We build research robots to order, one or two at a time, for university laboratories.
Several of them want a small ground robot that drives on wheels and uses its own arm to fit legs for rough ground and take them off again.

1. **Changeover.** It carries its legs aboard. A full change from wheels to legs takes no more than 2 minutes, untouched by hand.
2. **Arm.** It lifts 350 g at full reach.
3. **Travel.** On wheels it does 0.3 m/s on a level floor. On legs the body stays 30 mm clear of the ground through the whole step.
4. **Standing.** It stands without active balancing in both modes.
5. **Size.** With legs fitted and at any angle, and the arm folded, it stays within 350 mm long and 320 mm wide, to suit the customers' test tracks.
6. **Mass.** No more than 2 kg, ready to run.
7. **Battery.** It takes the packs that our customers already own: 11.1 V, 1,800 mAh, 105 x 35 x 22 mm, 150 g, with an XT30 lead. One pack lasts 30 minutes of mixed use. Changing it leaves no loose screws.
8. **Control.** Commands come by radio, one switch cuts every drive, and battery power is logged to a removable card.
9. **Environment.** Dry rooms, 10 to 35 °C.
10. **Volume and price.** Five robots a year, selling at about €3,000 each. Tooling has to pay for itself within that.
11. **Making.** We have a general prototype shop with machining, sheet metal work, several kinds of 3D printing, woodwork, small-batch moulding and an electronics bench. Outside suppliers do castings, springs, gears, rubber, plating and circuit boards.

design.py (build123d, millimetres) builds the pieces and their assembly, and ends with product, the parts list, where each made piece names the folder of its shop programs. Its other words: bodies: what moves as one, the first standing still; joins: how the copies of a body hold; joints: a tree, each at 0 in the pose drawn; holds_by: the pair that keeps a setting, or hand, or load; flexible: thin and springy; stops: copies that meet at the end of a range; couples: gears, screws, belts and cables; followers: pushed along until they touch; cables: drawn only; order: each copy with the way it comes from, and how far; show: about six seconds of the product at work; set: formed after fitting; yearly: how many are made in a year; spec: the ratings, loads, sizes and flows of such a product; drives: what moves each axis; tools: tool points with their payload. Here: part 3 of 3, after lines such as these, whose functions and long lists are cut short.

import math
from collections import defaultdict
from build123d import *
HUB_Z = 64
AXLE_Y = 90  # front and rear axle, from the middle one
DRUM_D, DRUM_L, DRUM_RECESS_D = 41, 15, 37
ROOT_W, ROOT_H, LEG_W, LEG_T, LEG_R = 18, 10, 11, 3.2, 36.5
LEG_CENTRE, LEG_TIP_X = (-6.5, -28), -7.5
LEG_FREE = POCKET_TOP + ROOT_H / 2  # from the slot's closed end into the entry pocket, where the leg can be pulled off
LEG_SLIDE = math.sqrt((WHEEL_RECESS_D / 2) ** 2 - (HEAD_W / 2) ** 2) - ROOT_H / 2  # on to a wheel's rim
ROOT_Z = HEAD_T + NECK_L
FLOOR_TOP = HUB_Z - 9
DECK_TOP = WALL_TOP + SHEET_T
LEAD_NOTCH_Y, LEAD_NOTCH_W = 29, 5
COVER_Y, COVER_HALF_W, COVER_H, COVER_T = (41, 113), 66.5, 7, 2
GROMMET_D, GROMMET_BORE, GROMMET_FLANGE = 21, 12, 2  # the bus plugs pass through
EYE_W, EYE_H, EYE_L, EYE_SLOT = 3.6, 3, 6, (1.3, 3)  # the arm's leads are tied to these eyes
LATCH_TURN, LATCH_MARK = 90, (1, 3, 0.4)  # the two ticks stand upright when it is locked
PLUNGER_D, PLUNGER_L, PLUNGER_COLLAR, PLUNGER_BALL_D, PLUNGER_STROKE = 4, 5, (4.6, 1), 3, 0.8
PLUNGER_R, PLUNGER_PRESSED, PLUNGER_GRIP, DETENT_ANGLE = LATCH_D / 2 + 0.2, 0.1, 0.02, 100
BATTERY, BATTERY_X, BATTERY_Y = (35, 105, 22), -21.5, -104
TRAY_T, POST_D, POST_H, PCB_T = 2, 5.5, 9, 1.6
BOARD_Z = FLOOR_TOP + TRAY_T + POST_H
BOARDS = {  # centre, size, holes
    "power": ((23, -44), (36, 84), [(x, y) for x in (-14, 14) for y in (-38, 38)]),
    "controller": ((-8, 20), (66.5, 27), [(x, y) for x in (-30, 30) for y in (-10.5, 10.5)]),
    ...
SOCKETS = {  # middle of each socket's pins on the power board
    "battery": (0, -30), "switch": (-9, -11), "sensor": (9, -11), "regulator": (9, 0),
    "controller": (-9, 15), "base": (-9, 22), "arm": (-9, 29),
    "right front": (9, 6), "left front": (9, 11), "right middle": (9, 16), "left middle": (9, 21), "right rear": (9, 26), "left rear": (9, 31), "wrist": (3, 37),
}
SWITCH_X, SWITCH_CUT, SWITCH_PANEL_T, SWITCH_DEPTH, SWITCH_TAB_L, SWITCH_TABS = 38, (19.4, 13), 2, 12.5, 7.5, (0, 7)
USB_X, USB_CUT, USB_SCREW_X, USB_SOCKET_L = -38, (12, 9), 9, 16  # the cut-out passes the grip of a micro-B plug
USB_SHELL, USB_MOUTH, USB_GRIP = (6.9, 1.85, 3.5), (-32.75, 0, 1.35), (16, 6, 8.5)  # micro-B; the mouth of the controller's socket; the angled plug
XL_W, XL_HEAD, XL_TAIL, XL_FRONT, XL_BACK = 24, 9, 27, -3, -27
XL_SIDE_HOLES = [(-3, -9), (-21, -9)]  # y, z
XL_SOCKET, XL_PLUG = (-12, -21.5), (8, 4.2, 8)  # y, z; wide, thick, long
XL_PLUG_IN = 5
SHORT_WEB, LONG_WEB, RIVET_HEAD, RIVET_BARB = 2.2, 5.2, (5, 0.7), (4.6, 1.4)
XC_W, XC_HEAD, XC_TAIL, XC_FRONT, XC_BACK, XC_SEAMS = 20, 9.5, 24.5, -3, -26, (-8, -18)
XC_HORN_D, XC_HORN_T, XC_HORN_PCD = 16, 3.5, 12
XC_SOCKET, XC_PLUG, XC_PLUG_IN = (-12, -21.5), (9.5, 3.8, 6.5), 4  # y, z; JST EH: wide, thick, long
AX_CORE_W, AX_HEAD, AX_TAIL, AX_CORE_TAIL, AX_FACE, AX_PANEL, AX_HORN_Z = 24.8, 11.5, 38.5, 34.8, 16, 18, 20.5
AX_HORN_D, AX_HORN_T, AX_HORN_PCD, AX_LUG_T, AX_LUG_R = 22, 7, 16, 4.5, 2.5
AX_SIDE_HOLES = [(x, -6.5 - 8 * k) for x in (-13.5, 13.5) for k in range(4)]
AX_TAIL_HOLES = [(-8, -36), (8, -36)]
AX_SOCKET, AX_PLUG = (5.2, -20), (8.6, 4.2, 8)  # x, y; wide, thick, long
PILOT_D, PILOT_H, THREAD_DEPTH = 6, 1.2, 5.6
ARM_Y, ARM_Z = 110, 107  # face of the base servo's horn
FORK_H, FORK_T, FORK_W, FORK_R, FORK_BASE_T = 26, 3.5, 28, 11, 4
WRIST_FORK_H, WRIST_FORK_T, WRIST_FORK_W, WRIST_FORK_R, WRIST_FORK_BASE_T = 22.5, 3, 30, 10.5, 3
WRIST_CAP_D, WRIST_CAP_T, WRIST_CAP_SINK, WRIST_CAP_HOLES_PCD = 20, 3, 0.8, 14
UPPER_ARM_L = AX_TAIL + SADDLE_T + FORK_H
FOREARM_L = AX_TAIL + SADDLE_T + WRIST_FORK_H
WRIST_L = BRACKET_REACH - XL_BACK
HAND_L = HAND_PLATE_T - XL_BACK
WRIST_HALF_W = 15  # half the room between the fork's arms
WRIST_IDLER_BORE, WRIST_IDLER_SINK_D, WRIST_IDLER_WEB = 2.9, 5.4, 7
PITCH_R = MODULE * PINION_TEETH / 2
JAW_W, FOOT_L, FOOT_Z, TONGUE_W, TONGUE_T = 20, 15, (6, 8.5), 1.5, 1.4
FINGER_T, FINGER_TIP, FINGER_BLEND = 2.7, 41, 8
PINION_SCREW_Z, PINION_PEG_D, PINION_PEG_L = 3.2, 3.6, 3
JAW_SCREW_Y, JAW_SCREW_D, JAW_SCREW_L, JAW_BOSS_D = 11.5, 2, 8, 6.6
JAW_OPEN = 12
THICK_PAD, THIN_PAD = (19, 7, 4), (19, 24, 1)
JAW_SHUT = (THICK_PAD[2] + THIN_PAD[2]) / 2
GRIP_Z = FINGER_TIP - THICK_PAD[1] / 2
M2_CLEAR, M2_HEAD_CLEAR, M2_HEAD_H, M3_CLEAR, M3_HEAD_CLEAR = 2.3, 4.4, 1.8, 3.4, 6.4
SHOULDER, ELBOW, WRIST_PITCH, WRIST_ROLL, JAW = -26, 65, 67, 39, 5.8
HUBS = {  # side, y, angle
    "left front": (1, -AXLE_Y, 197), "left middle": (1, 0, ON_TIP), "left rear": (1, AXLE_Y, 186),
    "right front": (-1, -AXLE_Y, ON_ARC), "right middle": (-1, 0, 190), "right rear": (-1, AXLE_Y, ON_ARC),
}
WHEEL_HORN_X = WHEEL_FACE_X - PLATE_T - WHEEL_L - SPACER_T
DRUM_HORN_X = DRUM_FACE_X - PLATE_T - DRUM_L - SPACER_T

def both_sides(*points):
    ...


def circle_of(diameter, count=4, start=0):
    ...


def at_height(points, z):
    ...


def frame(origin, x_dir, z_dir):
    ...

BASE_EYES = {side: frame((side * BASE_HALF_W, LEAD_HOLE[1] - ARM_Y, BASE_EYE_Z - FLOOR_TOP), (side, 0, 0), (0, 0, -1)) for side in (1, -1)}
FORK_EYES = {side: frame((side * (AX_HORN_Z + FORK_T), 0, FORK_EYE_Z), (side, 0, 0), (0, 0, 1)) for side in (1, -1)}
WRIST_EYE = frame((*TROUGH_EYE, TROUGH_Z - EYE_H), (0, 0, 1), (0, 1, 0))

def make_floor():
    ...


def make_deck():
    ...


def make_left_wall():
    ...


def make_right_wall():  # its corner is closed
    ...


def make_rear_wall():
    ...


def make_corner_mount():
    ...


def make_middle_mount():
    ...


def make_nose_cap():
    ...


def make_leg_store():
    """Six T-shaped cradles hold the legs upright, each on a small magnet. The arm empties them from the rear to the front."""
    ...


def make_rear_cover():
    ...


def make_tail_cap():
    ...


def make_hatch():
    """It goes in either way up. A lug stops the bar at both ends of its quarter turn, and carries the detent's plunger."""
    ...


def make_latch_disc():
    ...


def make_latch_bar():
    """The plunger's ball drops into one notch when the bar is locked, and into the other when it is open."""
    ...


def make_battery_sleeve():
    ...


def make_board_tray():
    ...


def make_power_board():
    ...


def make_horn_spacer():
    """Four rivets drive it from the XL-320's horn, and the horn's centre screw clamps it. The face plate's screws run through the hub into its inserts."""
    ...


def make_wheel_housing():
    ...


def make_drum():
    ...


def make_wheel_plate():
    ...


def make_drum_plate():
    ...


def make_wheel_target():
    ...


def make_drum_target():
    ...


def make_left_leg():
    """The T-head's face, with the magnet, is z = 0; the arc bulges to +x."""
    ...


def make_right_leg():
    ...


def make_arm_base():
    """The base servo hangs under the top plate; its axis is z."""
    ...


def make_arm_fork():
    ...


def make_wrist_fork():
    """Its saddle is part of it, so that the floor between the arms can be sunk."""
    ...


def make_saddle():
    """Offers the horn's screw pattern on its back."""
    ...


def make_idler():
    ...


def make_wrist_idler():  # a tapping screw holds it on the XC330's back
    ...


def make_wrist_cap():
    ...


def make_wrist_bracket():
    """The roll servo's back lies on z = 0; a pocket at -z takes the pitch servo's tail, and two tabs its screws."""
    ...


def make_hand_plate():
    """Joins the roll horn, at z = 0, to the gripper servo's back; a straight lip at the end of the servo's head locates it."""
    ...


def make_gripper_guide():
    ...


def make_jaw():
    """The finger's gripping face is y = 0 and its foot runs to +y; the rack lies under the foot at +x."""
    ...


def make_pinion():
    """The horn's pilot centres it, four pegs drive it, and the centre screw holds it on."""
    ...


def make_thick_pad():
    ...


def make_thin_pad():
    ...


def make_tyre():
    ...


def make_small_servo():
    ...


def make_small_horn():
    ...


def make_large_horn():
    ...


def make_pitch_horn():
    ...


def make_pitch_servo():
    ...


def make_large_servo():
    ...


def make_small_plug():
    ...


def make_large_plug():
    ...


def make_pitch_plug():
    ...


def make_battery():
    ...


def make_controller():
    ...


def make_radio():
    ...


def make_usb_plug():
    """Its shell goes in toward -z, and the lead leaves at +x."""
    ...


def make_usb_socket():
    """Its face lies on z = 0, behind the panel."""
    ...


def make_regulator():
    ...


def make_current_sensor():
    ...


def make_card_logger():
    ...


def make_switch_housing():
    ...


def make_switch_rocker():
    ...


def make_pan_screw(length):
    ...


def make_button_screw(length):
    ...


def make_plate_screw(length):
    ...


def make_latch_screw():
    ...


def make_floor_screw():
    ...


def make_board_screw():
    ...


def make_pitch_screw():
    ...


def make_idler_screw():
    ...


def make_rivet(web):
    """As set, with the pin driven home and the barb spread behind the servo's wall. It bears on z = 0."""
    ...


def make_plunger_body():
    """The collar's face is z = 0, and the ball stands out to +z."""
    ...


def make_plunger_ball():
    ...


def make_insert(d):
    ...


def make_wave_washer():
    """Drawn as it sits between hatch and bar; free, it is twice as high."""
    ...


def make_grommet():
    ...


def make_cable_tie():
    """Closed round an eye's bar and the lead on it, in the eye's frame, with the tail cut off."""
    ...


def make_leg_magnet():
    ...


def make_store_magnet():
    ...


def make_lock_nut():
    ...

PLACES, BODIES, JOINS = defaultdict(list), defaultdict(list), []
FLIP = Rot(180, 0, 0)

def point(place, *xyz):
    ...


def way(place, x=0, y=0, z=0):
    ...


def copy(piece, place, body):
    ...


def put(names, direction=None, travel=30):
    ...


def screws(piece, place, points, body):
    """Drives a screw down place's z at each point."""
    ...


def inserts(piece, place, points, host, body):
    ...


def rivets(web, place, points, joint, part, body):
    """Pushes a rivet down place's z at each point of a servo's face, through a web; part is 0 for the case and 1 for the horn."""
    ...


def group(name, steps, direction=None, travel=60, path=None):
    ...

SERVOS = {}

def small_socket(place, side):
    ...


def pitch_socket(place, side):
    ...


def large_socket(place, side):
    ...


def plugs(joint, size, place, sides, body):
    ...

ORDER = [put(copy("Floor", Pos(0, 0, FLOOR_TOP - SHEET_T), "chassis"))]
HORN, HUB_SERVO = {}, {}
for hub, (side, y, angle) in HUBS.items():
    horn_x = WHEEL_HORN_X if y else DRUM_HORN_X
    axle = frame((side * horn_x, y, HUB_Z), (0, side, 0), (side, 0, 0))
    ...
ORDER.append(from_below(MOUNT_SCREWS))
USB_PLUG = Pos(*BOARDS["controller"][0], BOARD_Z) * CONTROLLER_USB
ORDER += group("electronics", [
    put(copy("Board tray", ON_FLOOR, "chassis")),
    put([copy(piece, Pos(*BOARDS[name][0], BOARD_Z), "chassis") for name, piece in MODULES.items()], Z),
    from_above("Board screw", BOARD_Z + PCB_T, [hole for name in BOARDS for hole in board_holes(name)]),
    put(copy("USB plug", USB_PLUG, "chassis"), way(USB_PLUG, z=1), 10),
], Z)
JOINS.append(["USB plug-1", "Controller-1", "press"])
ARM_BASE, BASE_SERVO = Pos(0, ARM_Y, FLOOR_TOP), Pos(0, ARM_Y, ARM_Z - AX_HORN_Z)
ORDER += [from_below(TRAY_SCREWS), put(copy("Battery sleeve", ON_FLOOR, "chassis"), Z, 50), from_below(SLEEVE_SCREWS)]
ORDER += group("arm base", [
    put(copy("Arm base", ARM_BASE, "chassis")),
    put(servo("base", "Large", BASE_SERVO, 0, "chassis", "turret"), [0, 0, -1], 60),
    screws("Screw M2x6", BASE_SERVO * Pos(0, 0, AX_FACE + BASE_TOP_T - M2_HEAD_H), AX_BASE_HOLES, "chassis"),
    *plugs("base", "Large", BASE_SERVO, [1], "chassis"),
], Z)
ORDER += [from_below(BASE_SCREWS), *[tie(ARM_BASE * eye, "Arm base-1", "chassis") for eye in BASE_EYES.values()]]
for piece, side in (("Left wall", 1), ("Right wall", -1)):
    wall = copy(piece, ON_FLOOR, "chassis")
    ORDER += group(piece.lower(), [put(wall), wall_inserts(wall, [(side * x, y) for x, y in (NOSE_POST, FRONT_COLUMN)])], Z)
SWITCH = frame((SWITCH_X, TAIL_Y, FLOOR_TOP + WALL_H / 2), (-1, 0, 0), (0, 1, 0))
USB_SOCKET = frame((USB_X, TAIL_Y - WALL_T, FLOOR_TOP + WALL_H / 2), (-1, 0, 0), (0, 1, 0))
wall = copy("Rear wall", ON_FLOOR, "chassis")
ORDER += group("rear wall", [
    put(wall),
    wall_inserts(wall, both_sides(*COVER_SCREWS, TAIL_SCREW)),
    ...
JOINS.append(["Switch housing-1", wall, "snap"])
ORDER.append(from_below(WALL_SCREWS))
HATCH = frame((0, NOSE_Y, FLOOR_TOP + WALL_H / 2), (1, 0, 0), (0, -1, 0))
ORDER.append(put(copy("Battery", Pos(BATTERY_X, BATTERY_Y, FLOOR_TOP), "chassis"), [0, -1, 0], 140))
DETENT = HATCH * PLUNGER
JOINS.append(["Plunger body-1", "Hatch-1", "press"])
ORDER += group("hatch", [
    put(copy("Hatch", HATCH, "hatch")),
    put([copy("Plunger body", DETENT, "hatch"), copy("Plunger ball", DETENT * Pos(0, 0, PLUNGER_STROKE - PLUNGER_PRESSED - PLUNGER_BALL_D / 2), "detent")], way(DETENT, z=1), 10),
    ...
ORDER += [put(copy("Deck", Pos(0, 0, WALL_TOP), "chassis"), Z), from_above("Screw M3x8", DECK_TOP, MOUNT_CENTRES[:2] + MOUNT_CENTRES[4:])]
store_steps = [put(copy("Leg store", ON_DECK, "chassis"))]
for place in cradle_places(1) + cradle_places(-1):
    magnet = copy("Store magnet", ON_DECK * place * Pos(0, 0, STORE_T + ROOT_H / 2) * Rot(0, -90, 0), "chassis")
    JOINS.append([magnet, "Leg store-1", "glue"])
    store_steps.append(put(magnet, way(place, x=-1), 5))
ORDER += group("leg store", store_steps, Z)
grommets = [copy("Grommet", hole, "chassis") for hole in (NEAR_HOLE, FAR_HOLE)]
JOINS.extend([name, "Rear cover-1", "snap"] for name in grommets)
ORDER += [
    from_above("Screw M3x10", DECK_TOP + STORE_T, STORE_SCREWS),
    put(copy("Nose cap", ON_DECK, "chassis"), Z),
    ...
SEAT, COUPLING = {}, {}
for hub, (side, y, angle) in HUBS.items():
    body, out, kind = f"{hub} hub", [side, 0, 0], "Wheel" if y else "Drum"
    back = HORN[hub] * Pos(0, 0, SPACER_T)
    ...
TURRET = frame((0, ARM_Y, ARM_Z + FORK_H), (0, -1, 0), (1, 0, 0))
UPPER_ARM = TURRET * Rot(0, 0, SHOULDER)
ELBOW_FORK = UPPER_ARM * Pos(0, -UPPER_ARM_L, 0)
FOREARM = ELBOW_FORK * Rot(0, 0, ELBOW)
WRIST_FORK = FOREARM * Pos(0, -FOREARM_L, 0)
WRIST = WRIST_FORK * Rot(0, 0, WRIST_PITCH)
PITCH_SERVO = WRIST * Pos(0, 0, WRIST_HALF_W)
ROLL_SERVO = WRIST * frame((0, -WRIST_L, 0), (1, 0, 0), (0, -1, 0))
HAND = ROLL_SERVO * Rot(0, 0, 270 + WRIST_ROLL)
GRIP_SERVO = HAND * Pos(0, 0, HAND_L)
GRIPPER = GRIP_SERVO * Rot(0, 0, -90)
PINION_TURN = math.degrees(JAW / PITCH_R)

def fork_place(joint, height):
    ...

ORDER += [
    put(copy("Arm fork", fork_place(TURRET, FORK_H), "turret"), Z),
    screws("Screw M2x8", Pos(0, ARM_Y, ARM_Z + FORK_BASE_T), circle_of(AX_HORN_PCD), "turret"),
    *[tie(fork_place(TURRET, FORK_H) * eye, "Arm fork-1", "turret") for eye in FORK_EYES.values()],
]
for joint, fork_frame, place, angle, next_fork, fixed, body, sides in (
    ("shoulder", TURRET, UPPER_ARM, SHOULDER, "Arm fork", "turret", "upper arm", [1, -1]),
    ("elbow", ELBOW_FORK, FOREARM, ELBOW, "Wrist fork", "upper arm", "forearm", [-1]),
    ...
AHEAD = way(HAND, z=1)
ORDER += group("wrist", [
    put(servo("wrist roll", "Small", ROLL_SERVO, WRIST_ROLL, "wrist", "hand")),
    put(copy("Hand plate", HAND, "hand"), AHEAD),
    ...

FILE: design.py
WRIST_CAP, PITCH_BACK = WRIST_FORK * Pos(0, 0, WRIST_HALF_W + WRIST_FORK_T), PITCH_SERVO * Pos(0, 0, XC_BACK) * FLIP
ORDER += [
    put(copy("Wrist cap", WRIST_CAP, "forearm"), [1, 0, 0]),
    screws("Pitch screw", WRIST_CAP * Pos(0, 0, WRIST_CAP_T - WRIST_CAP_SINK), circle_of(XC_HORN_PCD), "forearm"),
    put(copy("Wrist idler", PITCH_BACK, "wrist"), [-1, 0, 0]),
    screws("Idler screw", PITCH_BACK, [(0, 0, WRIST_IDLER_WEB)], "wrist"),
    put(copy("Pinion", GRIPPER * Rot(0, 0, PINION_TURN), "pinion"), AHEAD),
    screws("Screw M2x6", GRIPPER, [(0, 0, PINION_SCREW_Z)], "pinion"),
]
jaw_steps = [put(copy("Gripper guide", GRIPPER, "hand"))]
for body, turn, pad_piece, size in (("lower jaw", 0, "Thick pad", THICK_PAD), ("upper jaw", 180, "Thin pad", THIN_PAD)):
    place = GRIPPER * Rot(0, 0, turn) * Pos(0, JAW, 0)
    pair = [copy("Jaw", place, body), copy(pad_piece, place * frame((0, 0, FINGER_TIP - size[1] / 2), (1, 0, 0), (0, -1, 0)), body)]
    JOINS.append([pair[1], pair[0], "glue"])
    stop = [(0, JAW_SCREW_Y, FOOT_Z[1] - M2_HEAD_H)]
    jaw_steps += group(body, [put(pair[0]), inserts("Insert M2", place, stop, pair[0], body), put(pair[1], way(place, y=-1), 10)], way(place, y=1), 70)
    jaw_steps.append(screws("Jaw screw", place, stop, body))
ORDER += group("gripper", jaw_steps, AHEAD, 30)
ORDER += [rivets(SHORT_WEB, GRIP_SERVO * frame((side * XL_W / 2, 0, 0), (0, 1, 0), (side, 0, 0)), [(y, side * z) for y, z in XL_SIDE_HOLES], "gripper", 0, "hand") for side in (1, -1)]
ORDER += [*plugs("wrist roll", "Small", ROLL_SERVO, [1, -1], "wrist"), *plugs("gripper", "Small", GRIP_SERVO, [-1], "hand")]

# Legs: into the entry pocket, then along the slot to its closed end
LEGS = {}
for hub, (side, y, angle) in HUBS.items():
    leg, magnet = LEGS[hub] = copy("Left leg" if side > 0 else "Right leg", SEAT[hub], f"{hub} leg"), copy("Leg magnet", SEAT[hub], f"{hub} leg")
    JOINS.append([magnet, leg, "glue"])
    ORDER += group(f"{hub} leg", [put(leg), put(magnet, [-side, 0, 0], 10)], path=[way(SEAT[hub], y=-LEG_FREE - 1), [side * 40, 0, 0]])


# ======================================================================== electrics
def laid(d, finish, *corners):
    """A lead in the body, laid along straight runs with bends of three and a quarter diameters' radius."""
    corners = [Vector(c) for c in corners]
    runs = [(b - a).normalized() for a, b in zip(corners, corners[1:])]
    through = [(corners[0], runs[0])]
    for corner, before, after in zip(corners[1:], runs, runs[1:]):
        back = 3.25 * d * math.tan(math.radians(before.get_angle(after)) / 2)
        through += [(corner - before * back, before), (corner + after * back, after)]
    through.append((corners[-1], runs[-1]))
    return {"d": d, "finish": finish, "through": [["chassis", [round(v, 2) for v in p], [round(v, 3) for v in w]] for p, w in through]}


def loop(d, start, between, end, shift=0):
    """A slack lead on the arm. start and end: body, place and point, with the wire leaving along z; between: body, place, point."""
    spots = [(body, Vector(point(place, *p))) for body, place, p in (start, *between, end)]
    spots = [(body, p + Vector(shift, shift / 2, shift / 2) * (0 < k < len(spots) - 1)) for k, (body, p) in enumerate(spots)]
    runs = [(b[1] - a[1]) / (b[1] - a[1]).length ** 2 for a, b in zip(spots, spots[1:])]
    ways = [way(start[1], z=1), *[(a + b).normalized() for a, b in zip(runs, runs[1:])], way(end[1], z=-1)]
    return {"d": d, "finish": "black rubber", "through": [[body, [round(v, 2) for v in p], [round(v, 3) for v in w]] for (body, p), w in zip(spots, ways)]}


def on_board(name, x, y, z=0):
    return BOARDS[name][0][0] + x, BOARDS[name][0][1] + y, BOARD_Z + PCB_T + z


def rise(socket, z, pole=0):
    """From a socket of the power board straight up to the height z."""
    x, y, foot = on_board("power", SOCKETS[socket][0] + pole, SOCKETS[socket][1])
    return (x, y, foot), (x, y, z)


def drop(name, x, y, top, z):
    """From the height z down onto a module's header."""
    end = on_board(name, x, y, top)
    return (*end[:2], z), end


def plug_end(body, socket, pole=0, size=XL_PLUG):
    return body, socket, (pole, 0, size[2])


def through_eye(body, eye, spot):
    """Where a lead comes into an eye and where it leaves, as the end of one loop and the start of the next."""
    return (body, eye * Pos(*spot, -EYE_L / 2) * FLIP, (0, 0, 0)), (body, eye, (*spot, EYE_L / 2))


def joined(first, *rest):
    """One lead from stretches that follow each other."""
    through = list(first["through"])
    for stretch in rest:
        through += stretch["through"][stretch["through"][0][1] == through[-1][1]:]
    return first | {"through": through}


def on(body, place, *points):
    return [(body, place, p) for p in points]


BUS_D, POWER_D, WIRE_D, USB_D = 2.4, 2, 1.2, 3.5
LEAD_Z, CORNER_LEAD_X, MIDDLE_LEAD_X = HUB_Z - XL_SOCKET[0], WHEEL_HORN_X + XL_SOCKET[1], DRUM_HORN_X + XL_SOCKET[1]
PLUG_Y, NOTCH_Y = XL_W / 2 - XL_PLUG_IN + XL_PLUG[2], LEAD_NOTCH_Y - 5.5
CABLES = []
for side, name, cross in ((1, "left", 84), (-1, "right", 89)):
    corner, middle = side * CORNER_LEAD_X, side * MIDDLE_LEAD_X
    CABLES += [
        laid(BUS_D, "black rubber", *rise(f"{name} front", cross), (side * 48, -46, cross), (side * 50, -58, LEAD_Z + 2), (corner, -66, LEAD_Z), (corner, PLUG_Y - AXLE_Y, LEAD_Z)),
        laid(BUS_D, "black rubber", *rise(f"{name} middle", cross), (side * 48, -8, cross), (side * 48, NOTCH_Y, LEAD_Z), (middle, NOTCH_Y, LEAD_Z), (middle, PLUG_Y, LEAD_Z)),
        laid(BUS_D, "black rubber", *rise(f"{name} rear", cross - 3), (side * 44, 4, cross - 3), (side * 51, 54, LEAD_Z + 4), (corner, 65, LEAD_Z), (corner, AXLE_Y - PLUG_Y, LEAD_Z)),
    ]
for pole, finish, tab_x, lead_x in ((1, "red rubber", SWITCH_TABS[0], 5), (-1, "black rubber", SWITCH_TABS[1], 9)):
    tab = point(SWITCH, tab_x, 0, -SWITCH_DEPTH - SWITCH_TAB_L)
    x, y, z = on_board("power", SOCKETS["battery"][0] + 2.5 * pole, SOCKETS["battery"][1])
    out, bend_y = (BATTERY_X + lead_x, BATTERY_Y, FLOOR_TOP + 5), BATTERY_Y - 8 - 1.2 * pole
    CABLES += [
        laid(POWER_D, finish, out, (out[0], bend_y, out[2]), (x, bend_y, z + 1.5), (x, y, z + 1.5)),
        laid(POWER_D, "red rubber", *rise("switch", 91.5, 2 * pole), (tab[0], 44, 91.5), (tab[0], 60, tab[2]), tab),
        laid(POWER_D, "red rubber", *rise("sensor", 87, 2.75 * pole), (22 + 1.7 * pole, -40, 87), *drop("sensor", 1.7 * pole, 6.5, 8, 87)),
    ]
base_plug, radio = point(large_socket(BASE_SERVO, 1), 0, 0, AX_PLUG[2]), on_board("radio", -2.5, -15, 1.8)
usb_plug, usb_socket = point(USB_PLUG, 2 * USB_GRIP[0] / 3, 0, 0.8 + USB_GRIP[2] / 2), point(USB_SOCKET, 0, 0, -USB_SOCKET_L)
CABLES += [
    laid(BUS_D, "red rubber", *rise("regulator", 82), (38.5, -30, 82), *drop("regulator", 2.5, -7.4, 6, 82)),
    laid(BUS_D, "black rubber", *rise("controller", 83), *drop("controller", 24, 0, 6, 83)),
    laid(1.6, "grey rubber", *reversed(drop("controller", 8, 11.5, 6, 80)), *drop("sensor", -2, -8.5, 6, 80)),
    laid(POWER_D, "grey rubber", *reversed(drop("controller", -16, 11.5, 6, 81)), *drop("card", 2, 10.8, 6, 81)),
    laid(1.6, "grey rubber", radio, (radio[0], 52, radio[2]), (radio[0], 44, 78), (-16, 24, 79), *drop("controller", 14, 0, 6, 79)),
    laid(USB_D, "black rubber", usb_plug, (usb_plug[0], 52, usb_plug[2]), (USB_X, 70, usb_socket[2]), usb_socket),
    laid(BUS_D, "black rubber", *rise("base", 79), (base_plug[0], 0, 79), (base_plug[0], 46, 79), (base_plug[0], 68, 58.6), (*base_plug[:2], 58.6), base_plug),
]


def up_to_turret(d, side, spot, low, *way_in):
    """A lead's way from the power board: tied to the arm base, out through a grommet, and in a loop of 120 mm on the rear cover,
    which the base's whole turn takes up, to a tie on the turret. spot: its place in the ties."""
    x, y, _ = point(ARM_BASE * BASE_EYES[side], *spot, 0)
    mouth = Pos(x + side * 6, y, DECK_TOP + COVER_H + GROMMET_FLANGE)
    inside = laid(d, "black rubber", *way_in, (x, 72, low), (x, y, low), (x, y, 90), (x + side * 6, y, 100), point(mouth, 0, 0, 0))
    slack = [(33.5, 82.5, 8), (34, 76.5, 10.5), (36, 67, 8), (46, 58, 2.5), (56, 66, 2), (58, 85, 2), (54, 101, 2), (46, 109, 2), (36, 110, 1.5), (31, 110, 4)]
    eye_in, eye_out = through_eye("turret", fork_place(TURRET, FORK_H) * FORK_EYES[side], spot)
    return joined(inside, loop(d, ("chassis", mouth, (0, 0, 0)), on("chassis", Pos(0, 0, DECK_TOP + COVER_H), *[(side * a, b, c) for a, b, c in slack]), eye_in, spot[1])), eye_out


# The arm's two leads run outside the links, tied between the joints, with a slack loop at each joint.
TIED = (EYE_H + BUS_D / 2, 0)
feed, turret_eye = up_to_turret(BUS_D, -1, TIED, 73, *rise("arm", 85), (-27.2, 30, 85), (-27.2, 56, 85))
elbow_in, elbow_out = through_eye("upper arm", fork_place(ELBOW_FORK, FORK_H) * FORK_EYES[-1], TIED)
CABLES += [
    joined(feed, loop(BUS_D, turret_eye, [("turret", TURRET, (-2.5, 1.5, -36.5)), *on("upper arm", UPPER_ARM, (-6.5, -5, -43), (-12.5, -22, -43), (-10, -25, -35))],
                      plug_end("upper arm", large_socket(UPPER_ARM, -1)))),
    joined(loop(BUS_D, plug_end("upper arm", large_socket(UPPER_ARM, 1)), on("upper arm", UPPER_ARM, (3, -28, -31)), elbow_in),
           loop(BUS_D, elbow_out, [("upper arm", ELBOW_FORK, (-3, 1, -33)), *on("forearm", FOREARM, (-15, -6, -41), (-13, -20, -40), (-7, -23, -31))],
                plug_end("forearm", large_socket(FOREARM, -1)))),
]
for pole, spot in ((-2, (EYE_H + 0.6, -0.6)), (0, (EYE_H + 1.7, 0)), (2, (EYE_H + 0.6, 0.6))):
    feed, turret_eye = up_to_turret(WIRE_D, 1, spot, 76.5, *rise("wrist", 80, pole), (28 + 0.7 * pole, 62, 80))
    wrist_in, wrist_out = through_eye("forearm", fork_place(WRIST_FORK, WRIST_FORK_H) * WRIST_EYE, spot)
    CABLES += [
        joined(feed, loop(WIRE_D, turret_eye, [
            ("turret", TURRET, (-3, 2, 32)),
            *on("upper arm", UPPER_ARM, (-10, -12, 30), (-19, -24, 20), (-21, -32, 0), (-20, -37, -22), (-6, -38, -37), (13, -30, -39),
                (25, -33, -33), (27, -43, -21), (27, -46, -6), (24, -47, 7)),
            *on("forearm", FOREARM, (22, -13, 12), (19, -31, 8), (16, -39, 4.5)),
        ], wrist_in, pole / 2), loop(WIRE_D, wrist_out, [
            *on("forearm", FOREARM, (-13, -44, 4)), *on("wrist", WRIST, (-21.5, 6, -4), (-21.5, -7.5, -6)),
        ], plug_end("wrist", pitch_socket(PITCH_SERVO, -1), -pole, XC_PLUG), pole / 2)),
        loop(WIRE_D, plug_end("wrist", pitch_socket(PITCH_SERVO, 1), pole, XC_PLUG), on(
            "wrist", WRIST, (20.5, -18.5, -7.5), (15.5, -24, -13), (8, -22, -19), (-8, -22, -21), (-20, -25, -17), (-22, -33, -14),
        ), plug_end("wrist", small_socket(ROLL_SERVO, -1), pole), pole / 4),
        loop(WIRE_D, plug_end("wrist", small_socket(ROLL_SERVO, 1), pole), [
            ("wrist", ROLL_SERVO, (22, -8, -15)), ("wrist", ROLL_SERVO, (18, 4, -11)), ("wrist", ROLL_SERVO, (10, 18, -12)), ("wrist", ROLL_SERVO, (-4, 25, -14)),
            ("wrist", ROLL_SERVO, (-21, 26, -23)), ("wrist", ROLL_SERVO, (-33, 15, -19)), ("hand", HAND, (-27, -15, -4)), ("hand", HAND, (-24, -13, 6)),
        ], plug_end("hand", small_socket(GRIP_SERVO, -1), pole), pole / 2),
    ]


if __name__ == "__main__":
    def copies(piece, shape):
        return [place * shape for place in PLACES[piece]]

    assembly = Compound(children=[
        *copies("Floor", make_floor()),  # Floor
        *copies("Deck", make_deck()),  # Deck
        *copies("Left wall", make_left_wall()),  # Left wall
        *copies("Right wall", make_right_wall()),  # Right wall
        *copies("Rear wall", make_rear_wall()),  # Rear wall

        *copies("Corner mount", make_corner_mount()),  # Corner mount
        *copies("Middle mount", make_middle_mount()),  # Middle mount
        *copies("Nose cap", make_nose_cap()),  # Nose cap
        *copies("Leg store", make_leg_store()),  # Leg store
        *copies("Rear cover", make_rear_cover()),  # Rear cover
        *copies("Tail cap", make_tail_cap()),  # Tail cap
        *copies("Hatch", make_hatch()),  # Hatch
        *copies("Latch disc", make_latch_disc()),  # Latch disc
        *copies("Latch bar", make_latch_bar()),  # Latch bar
        *copies("Battery sleeve", make_battery_sleeve()),  # Battery sleeve
        *copies("Board tray", make_board_tray()),  # Board tray
        *copies("Power board", make_power_board()),  # Power board
        *copies("Horn spacer", make_horn_spacer()),  # Horn spacer
        *copies("Wheel housing", make_wheel_housing()),  # Wheel housing
        *copies("Drum", make_drum()),  # Drum
        *copies("Wheel plate", make_wheel_plate()),  # Wheel plate
        *copies("Drum plate", make_drum_plate()),  # Drum plate
        *copies("Wheel target", make_wheel_target()),  # Wheel target
        *copies("Drum target", make_drum_target()),  # Drum target
        *copies("Left leg", make_left_leg()),  # Left leg
        *copies("Right leg", make_right_leg()),  # Right leg
        *copies("Arm base", make_arm_base()),  # Arm base
        *copies("Arm fork", make_arm_fork()),  # Arm fork
        *copies("Wrist fork", make_wrist_fork()),  # Wrist fork
        *copies("Saddle", make_saddle()),  # Saddle
        *copies("Idler", make_idler()),  # Idler
        *copies("Wrist idler", make_wrist_idler()),  # Wrist idler
        *copies("Wrist cap", make_wrist_cap()),  # Wrist cap
        *copies("Wrist bracket", make_wrist_bracket()),  # Wrist bracket
        *copies("Hand plate", make_hand_plate()),  # Hand plate
        *copies("Gripper guide", make_gripper_guide()),  # Gripper guide
        *copies("Jaw", make_jaw()),  # Jaw
        *copies("Pinion", make_pinion()),  # Pinion
        *copies("Thick pad", make_thick_pad()),  # Thick pad
        *copies("Thin pad", make_thin_pad()),  # Thin pad
        *copies("Tyre", make_tyre()),  # Tyre
        *copies("Small servo", make_small_servo()),  # Small servo
        *copies("Small horn", make_small_horn()),  # Small horn
        *copies("Pitch servo", make_pitch_servo()),  # Pitch servo
        *copies("Pitch horn", make_pitch_horn()),  # Pitch horn
        *copies("Large servo", make_large_servo()),  # Large servo
        *copies("Large horn", make_large_horn()),  # Large horn
        *copies("Small plug", make_small_plug()),  # Small plug
        *copies("Pitch plug", make_pitch_plug()),  # Pitch plug
        *copies("Large plug", make_large_plug()),  # Large plug
        *copies("Battery", make_battery()),  # Battery
        *copies("Controller", make_controller()),  # Controller
        *copies("Regulator", make_regulator()),  # Regulator
        *copies("Current sensor", make_current_sensor()),  # Current sensor
        *copies("Card logger", make_card_logger()),  # Card logger
        *copies("Radio", make_radio()),  # Radio
        *copies("USB plug", make_usb_plug()),  # USB plug
        *copies("USB socket", make_usb_socket()),  # USB socket
        *copies("Plunger body", make_plunger_body()),  # Plunger body
        *copies("Plunger ball", make_plunger_ball()),  # Plunger ball
        *copies("Switch housing", make_switch_housing()),  # Switch housing
        *copies("Switch rocker", make_switch_rocker()),  # Switch rocker
        *copies("Grommet", make_grommet()),  # Grommet
        *copies("Cable tie", make_cable_tie()),  # Cable tie
        *copies("Leg magnet", make_leg_magnet()),  # Leg magnet
        *copies("Store magnet", make_store_magnet()),  # Store magnet
        *copies("Short rivet", make_rivet(SHORT_WEB)),  # Short rivet
        *copies("Long rivet", make_rivet(LONG_WEB)),  # Long rivet
        *copies("Screw M2x6", make_pan_screw(6)),  # Screw M2x6
        *copies("Screw M2x8", make_pan_screw(8)),  # Screw M2x8
        *copies("Screw M2x10", make_pan_screw(10)),  # Screw M2x10
        *copies("Screw M3x8", make_button_screw(8)),  # Screw M3x8
        *copies("Screw M3x10", make_button_screw(10)),  # Screw M3x10
        *copies("Screw M3x12", make_button_screw(12)),  # Screw M3x12
        *copies("Screw M3x14", make_button_screw(14)),  # Screw M3x14
        *copies("Plate screw", make_plate_screw(30)),  # Plate screw
        *copies("Drum screw", make_plate_screw(20)),  # Drum screw
        *copies("Floor screw", make_floor_screw()),  # Floor screw
        *copies("Board screw", make_board_screw()),  # Board screw
        *copies("Pitch screw", make_pitch_screw()),  # Pitch screw
        *copies("Idler screw", make_idler_screw()),  # Idler screw
        *copies("Jaw screw", make_pan_screw(JAW_SCREW_L)),  # Jaw screw
        *copies("Latch screw", make_latch_screw()),  # Latch screw
        *copies("Lock nut", make_lock_nut()),  # Lock nut
        *copies("Wave washer", make_wave_washer()),  # Wave washer
        *copies("Insert M3", make_insert(3)),  # Insert M3
        *copies("Insert M2", make_insert(2)),  # Insert M2
    ])


def made(material, finish, *names):
    return {name: {"folder": name.lower().replace(" ", "_"), "material": material, "finish": finish} for name in names}


def tapped(d, starts, direction, depth=THREAD_DEPTH):
    return [{"male": False, "d": d, "pitch": {2: 0.4, 3: 0.5}[d], "from": list(p), "to": [v + depth * k for v, k in zip(p, direction)]} for p in starts]


CENTRE_THREAD = tapped(2, [(0, 0, PILOT_H)], (0, 0, -1), THREAD_DEPTH + PILOT_H)  # the output shaft's own screw


def hinge(name, on, moves, place, limits=None):
    return {"name": name, "type": "hinge", "on": on, "moves": moves, "at": point(place, 0, 0, 0), "axis": way(place, z=1)} | ({"range": limits} if limits else {})


def slide(name, on, moves, place, direction, limits, **more):
    return {"name": name, "type": "slide", "on": on, "moves": moves, "at": point(place, 0, 0, 0), "axis": way(place, *direction), "range": limits} | more


SMALL_SERVO = "bus servo XL-320, 7.4 V 1.1 A, 238:1, 0.39 N m, with encoder and driver"
STRONG_SERVO = "bus servo XC330-T288, 11.1 V 0.8 A, 288:1, 0.92 N m, for supplies from 6.5 V, with encoder and driver"
LARGE_SERVO = "bus servo AX-12A, 12 V 1.5 A, 254:1, 1.5 N m, with encoder and driver"
BALL_PLUNGER = "press-fit ball plunger 4 x 5 with collar, stainless, 2.5 to 6 N"
ROCKER_SWITCH = "snap-in main rocker switch, 1-pole, 24 V DC 10 A"
# Peak is the stall torque at the rail's voltage, and rated is the fifth of it that the servos' maker advises for steady running.
DRIVES = {
    "Small": {"rated": 0.08, "peak": 0.39, "speed": 684},
    "Pitch": {"rated": 0.12, "peak": 0.62, "speed": 263},  # 0.92 N m and 65 rpm at 11.1 V, run at 7.5 V
    "Large": {"rated": 0.28, "peak": 1.39, "speed": 327},
}
SERVO_TURN, FORK_TURN = 150, 105  # to each side: the servo's own limit, and the room in a fork
BASE_TURN, BACK_LEAN = 100, 30  # limits stored in the arm's servos, with an elbow that never bends backward: they keep a load from far out over the tail
JAW_RANGE = [JAW_SHUT - JAW, JAW_OPEN - JAW]
LOADING_ANGLE, SWAP_LIFT, GRIP_GAP = 168, 12, 4.4  # the left front leg stands so that its tip lies level between the jaws


def stride(standing, swinging):
    return {hub: standing if angle < 90 else swinging for hub, (side, y, angle) in HUBS.items()}


def reach(lift, stand_off=0):
    """Joint values that bring the level hand to the left front leg's tip, with the leg slid out by lift."""
    x, y, z = point(SEAT["left front"] * Rot(0, 0, LOADING_ANGLE - HUBS["left front"][2]), LEG_CENTRE[0], LEG_CENTRE[1] - lift, ROOT_Z + LEG_W / 2)
    out = math.hypot(x, y - ARM_Y) - stand_off - WRIST_L - HAND_L - GRIP_Z
    up = z + LEG_R + 0.1 - GRIP_GAP / 2 - (THICK_PAD[2] - THIN_PAD[2]) / 2 - ARM_Z - FORK_H
    elbow = math.acos((out**2 + up**2 - UPPER_ARM_L**2 - FOREARM_L**2) / (2 * UPPER_ARM_L * FOREARM_L))
    shoulder = math.atan2(out, up) - math.atan2(FOREARM_L * math.sin(elbow), UPPER_ARM_L + FOREARM_L * math.cos(elbow))
    shoulder, elbow = math.degrees(shoulder), math.degrees(elbow)
    return {"base": math.degrees(math.atan2(x, ARM_Y - y)), "shoulder": shoulder - SHOULDER, "elbow": elbow - ELBOW,
            "wrist pitch": 90 - shoulder - elbow - WRIST_PITCH, "wrist roll": 90 - WRIST_ROLL, "left front leg": lift}


def opening(gap):
    return {"gripper": math.degrees((JAW_SHUT + gap / 2 - JAW) / PITCH_R)}


WIDE = opening(2 * (JAW_OPEN - JAW_SHUT) - 1)
SHOW = [
    {"move": stride(30, 150), "seconds": 0.5, "steady": True},
    {"move": stride(330, 210), "seconds": 1, "steady": True},
    {"move": stride(360, 360), "seconds": 0.5, "steady": True},
    {"move": reach(0, 16) | WIDE | {"left front": 360 + LOADING_ANGLE - HUBS["left front"][2]}, "seconds": 1.2},
    {"move": reach(0), "seconds": 0.4},
    {"move": opening(GRIP_GAP), "seconds": 0.4},
    {"move": reach(SWAP_LIFT), "seconds": 0.6},
    {"move": reach(0), "seconds": 0.6},
    {"move": WIDE, "seconds": 0.3},
    {"move": reach(0, 16), "seconds": 0.3},
    {"move": dict.fromkeys([*reach(0), "gripper"], 0) | {"left front": 360}, "seconds": 1},
]

product = {
    "name": "Swappable propulsor ground robot",
    "yearly": 5,
    "pieces": {
        **made("acetal (POM)", "black plastic", "Floor", "Deck", "Idler", "Wrist idler"),
        **made("PLA", "black plastic", "Left wall", "Right wall", "Rear wall", "Corner mount", "Middle mount", "Nose cap", "Leg store", "Rear cover", "Tail cap",
               "Hatch", "Latch disc", "Latch bar", "Battery sleeve", "Board tray", "Left leg", "Right leg",
               "Arm base", "Arm fork", "Wrist fork", "Saddle", "Wrist cap", "Wrist bracket", "Hand plate"),
        **made("PLA", "#8e9092 plastic", "Horn spacer", "Wheel housing", "Drum", "Wheel plate", "Drum plate"),
        **made("PA12", "black plastic", "Gripper guide", "Jaw", "Pinion"),
        **made("stainless steel 430", "stainless steel", "Wheel target", "Drum target"),
        **made("rubber", "black rubber", "Thick pad", "Thin pad"),
        **made("FR4", "green plastic", "Power board"),
        "Tyre": {"bought": "model tyre 65 x 24, chevron tread", "material": "rubber", "finish": "black rubber", "grams": 22},
        "Small servo": {"bought": SMALL_SERVO, "material": "PA6-GF30", "finish": "#3a373d plastic", "grams": 15.5},
        "Small horn": {"bought": SMALL_SERVO, "material": "acetal (POM)", "finish": "#3a373d plastic", "grams": 1.2, "threads": CENTRE_THREAD},
        # The XL-320 maker's plastic rivets: each goes in with its barb closed, and is set by driving its pin
        "Short rivet": {"bought": "plastic push rivet 4 mm with drive pin, grip 4.4", "material": "acetal (POM)", "finish": "dark grey plastic", "grams": 0.1, "set": True},
        "Long rivet": {"bought": "plastic push rivet 4 mm with drive pin, grip 7.4", "material": "acetal (POM)", "finish": "dark grey plastic", "grams": 0.16, "set": True},
        "Pitch servo": {"bought": STRONG_SERVO, "material": "PA6-GF30", "finish": "#2b2b2e plastic", "grams": 21.5},
        "Pitch horn": {"bought": STRONG_SERVO, "material": "PA6-GF30", "finish": "#2b2b2e plastic", "grams": 1.5},
        "Large servo": {"bought": LARGE_SERVO, "material": "PA6-GF30", "finish": "#2b2b2e plastic", "grams": 52, "threads": [
            *[t for side in (1, -1) for t in tapped(2, at_height(AX_SIDE_HOLES + AX_TAIL_HOLES, side * AX_FACE), (0, 0, -side), AX_LUG_T)],
            *tapped(3, [(0, 0, -AX_PANEL)], (0, 0, 1))]},
        "Large horn": {"bought": LARGE_SERVO, "material": "acetal (POM)", "finish": "black plastic", "grams": 2.6,
                       "threads": tapped(2, at_height(circle_of(AX_HORN_PCD), 0), (0, 0, -1)) + CENTRE_THREAD},
        "Small plug": {"bought": "keyed bus plug, 3 poles, 2.0 mm pitch, 2 A", "material": "PA6", "finish": "dark grey plastic", "grams": 0.3},
        "Pitch plug": {"bought": "keyed bus plug JST EH, 3 poles, 2.5 mm pitch, 3 A", "material": "PA6", "finish": "dark grey plastic", "grams": 0.3},
        "Large plug": {"bought": "keyed bus plug, 3 poles, 2.5 mm pitch, 3 A", "material": "PA6", "finish": "dark grey plastic", "grams": 0.4},
        "Battery": {"bought": "lithium-ion battery pack 11.1 V 1800 mAh, with protection board, thermistor and XT30 lead", "material": "PVC", "finish": "blue plastic", "grams": 150},
        "Controller": {"bought": "controller module OpenCM9.04, 32-bit, servo bus, 5 to 16 V 0.5 W", "material": "FR4", "finish": "blue plastic", "grams": 13},
        "Regulator": {"bought": "step-down regulator module 7.5 V 2.6 A", "material": "FR4", "finish": "green plastic", "grams": 3},
        "Current sensor": {"bought": "high-side current sensor module, 26 V 10 A, I2C", "material": "FR4", "finish": "blue plastic", "grams": 4},
        "Card logger": {"bought": "microSD card module, 3.3 V, SPI", "material": "FR4", "finish": "blue plastic", "grams": 4},
        "Radio": {"bought": "Bluetooth serial module, 3.3 V 20 mA, UART, with aerial", "material": "FR4", "finish": "blue plastic", "grams": 3},
        "USB plug": {"bought": "USB plug, micro-B, angled, moulded on a 3.5 mm cable, 2 A", "material": "PVC", "finish": "black plastic", "grams": 2},
        "USB socket": {"bought": "USB panel socket, micro-B, two M3 on 18, moulded on a 3.5 mm cable, 2 A", "material": "PVC", "finish": "black plastic", "grams": 5,
                       "threads": tapped(3, at_height(both_sides((USB_SCREW_X, 0)), 0), (0, 0, -1))},
        "Plunger body": {"bought": BALL_PLUNGER, "material": "stainless steel 303", "finish": "stainless steel", "grams": 0.27},
        "Plunger ball": {"bought": BALL_PLUNGER, "material": "stainless steel 420", "finish": "stainless steel", "grams": 0.11},
        "Switch housing": {"bought": ROCKER_SWITCH, "material": "pa66", "finish": "black plastic", "grams": 3},
        "Switch rocker": {"bought": ROCKER_SWITCH, "material": "pa66", "finish": "black plastic", "grams": 1},
        "Grommet": {"bought": "rubber grommet for a 16 mm hole, 16 x 12, 2 mm panel", "material": "rubber", "finish": "black rubber", "grams": 1.4, "flexible": True},
        "Cable tie": {"bought": "cable tie 2.5 x 100, nylon, 80 N", "material": "pa66", "finish": "black plastic", "grams": 0.3, "flexible": True},
        "Leg magnet": {"bought": "neodymium disc magnet 6.35 x 3.175, nickel-plated, 5.39 N", "material": "neodymium", "finish": "nickel", "grams": 0.75},
        "Store magnet": {"bought": "neodymium disc magnet 3.175 x 3.175, nickel-plated", "material": "neodymium", "finish": "nickel", "grams": 0.2},
        # The screws in the large horns and the face plates have a polyamide locking patch, which their standard's name leaves out
        **{f"Screw M2x{length}": {"bought": f"ISO7045 M2x{length}"} for length in (6, 8, 10)},
        **{f"Screw M3x{length}": {"bought": f"ISO7380 M3x{length}"} for length in (8, 10, 12, 14)},
        "Plate screw": {"bought": "ISO4762 M3x30"},
        "Drum screw": {"bought": "ISO4762 M3x20"},
        "Floor screw": {"bought": "WOOD 3x10"},
        "Board screw": {"bought": "TAPPING 2.2x6.5"},
        "Pitch screw": {"bought": "pan head tapping screw for plastics 2 x 8, blunt end, cross recess", "material": "cold-heading steel C10C", "finish": "blackened steel", "grams": 0.25,
                        "threads": [{"male": True, "d": 2, "pitch": -0.6, "from": [0, 0, 0], "to": [0, 0, -8]}]},
        "Idler screw": {"bought": "TAPPING 2.6x12", "finish": "blackened steel"},
        "Jaw screw": {"bought": "ISO7045 M2x8", "finish": "blackened steel"},
        "Latch screw": {"bought": "ISO10642 M4x14", "finish": "brass"},
        "Lock nut": {"bought": "ISO10511 M4"},
        "Wave washer": {"bought": "light wave spring washer 20 x 10.5 x 0.25, free height 1.2, 15 N at 0.6", "material": "spring steel", "finish": "blackened steel", "grams": 0.4,
                        "flexible": True},
        "Insert M3": {"bought": "INSERT M3x4"},
        "Insert M2": {"bought": "INSERT M2x4"},
    },
    "bodies": dict(BODIES),
    "joins": JOINS,
    "joints": [
        *[hinge(hub, "chassis", f"{hub} hub", frame(point(HORN[hub], 0, 0, 0), (0, 1, 0), (1, 0, 0))) for hub in HUBS],
        hinge("base", "chassis", "turret", Pos(0, ARM_Y, ARM_Z), [-BASE_TURN, BASE_TURN]),
        hinge("shoulder", "turret", "upper arm", TURRET, [-BACK_LEAN - SHOULDER, FORK_TURN - SHOULDER]),
        hinge("elbow", "upper arm", "forearm", ELBOW_FORK, [-ELBOW, FORK_TURN - ELBOW]),
        hinge("wrist pitch", "forearm", "wrist", WRIST_FORK, [-FORK_TURN - WRIST_PITCH, FORK_TURN - WRIST_PITCH]),
        hinge("wrist roll", "wrist", "hand", HAND, [-SERVO_TURN - WRIST_ROLL, SERVO_TURN - WRIST_ROLL]),
        hinge("gripper", "hand", "pinion", GRIPPER, [math.degrees(v / PITCH_R) for v in JAW_RANGE]),
        slide("lower jaw", "hand", "lower jaw", GRIPPER, (0, 1, 0), JAW_RANGE),
        slide("upper jaw", "hand", "upper jaw", GRIPPER, (0, -1, 0), JAW_RANGE),
        *[slide(f"{hub} leg", f"{hub} hub", f"{hub} leg", SEAT[hub], (0, -1, 0), [0, LEG_SLIDE if y else DRUM_D / 2 + ROOT_H / 2], comes_out=not y,
                holds_by=[LEGS[hub][1], COUPLING[hub][1]], after={hub: 180 - angle}) for hub, (side, y, angle) in HUBS.items()],
        hinge("main switch", "chassis", "rocker", SWITCH * Pos(0, 0, 1) * Rot(-90, 0, 0), [-20, 0]) | {"holds_by": ["Switch rocker-1", "Switch housing-1"]},
        slide("hatch", "chassis", "hatch", HATCH, (0, 0, 1), [0, 40], comes_out=True, after={"latch": LATCH_TURN}),
        hinge("latch", "hatch", "latch", HATCH, [0, LATCH_TURN]) | {"holds_by": ["Plunger ball-1", "Latch bar-1"]},
        slide("detent", "hatch", "detent", DETENT, (0, 0, -1), [-PLUNGER_PRESSED, PLUNGER_STROKE - PLUNGER_PRESSED]),
    ],
    "stops": [
        *[{"joint": jaw, "at": JAW_RANGE[1], "between": [name, "Gripper guide-1"]} for jaw, name in (("lower jaw", "Jaw screw-1"), ("upper jaw", "Jaw screw-2"))],
        *[{"joint": "latch", "at": end, "between": ["Latch bar-1", "Hatch-1"]} for end in (0, LATCH_TURN)],
        *[{"joint": f"{hub} leg", "at": LEG_SLIDE, "between": [LEGS[hub][0], COUPLING[hub][0]]} for hub in HUBS if HUBS[hub][1]],
        *[{"joint": f"{hub} leg", "at": 0, "between": [LEGS[hub][0], COUPLING[hub][2]]} for hub in HUBS],
    ],
    "followers": [{"joint": "detent", "between": ["Plunger ball-1", "Latch bar-1"], "toward": -1}],
    "couples": [{"follows": jaw, "drive": "gripper", "ratio": math.radians(PITCH_R), "between": [name, "Pinion-1"]} for jaw, name in (("lower jaw", "Jaw-1"), ("upper jaw", "Jaw-2"))],
    "drives": [{"joint": joint, "by": pair} | DRIVES[pair[0].split()[0]] for joint, pair in SERVOS.items()],
    "tools": [{"on": "Gripper guide-1", "at": point(GRIPPER, 0, 0, GRIP_Z), "payload_kg": 0.35}],
    # Rails. 11.1 V, 6.5 A at most: battery, XT30 socket, 7.5 A fuse, main switch, current sensor, power board. The switch is the stop and cuts every drive.
    #   7.5 V, 2.6 A: the regulator, fed from 11.1 V. Any small servo can draw its 1.1 A peak, but not all at once; the controller sets their torque limits by mode.
    #     Walking, 2.6 A: the standing middle hub 0.9 A (0.32 N m), the two standing corner hubs 0.5 A each, the three swinging hubs 0.2 A each, the parked wrist 0.1 A.
    #     Rolling, 2.4 A: the four corner hubs 0.6 A each. Swapping or carrying, 2 A: pitch 0.6 A (its stall), roll 0.3 A and gripper 0.6 A on their 2 A plug, and one hub 0.5 A.
    #   3.3 V, 0.1 A: the controller's own, for sensor, logger and radio.
    # Each servo holds its motor, driver and encoder, has no brake, and takes ground, supply and half-duplex data through one three-wire lead.
    #   Base servo, 11.1 V 1.5 A: socket "base". Shoulder, then elbow, 11.1 V 3 A: socket "arm". Wrist pitch, then roll, then gripper, 7.5 V: socket "wrist".
    #   Hubs, 7.5 V 1.1 A: each on the socket of its name. A leg crosses its sensor's blind 60 deg in the air, at a set speed.
    #   Controller: socket "controller". Current sensor: I2C lead to the controller. Card logger: SPI lead to the controller.
    #   Commands and a remote stop: the radio, by a UART lead to the controller. Programs and logs: the USB socket in the tail, by its lead to the controller.
    #   The switch's loop has a JST VH plug and the current sensor's a Mini-Fit plug, so that neither fits the other's socket.
    "cables": CABLES,
    "order": ORDER,
    "show": SHOW,
    "spec": {"grams": 1600, "volts": 11.1},
}
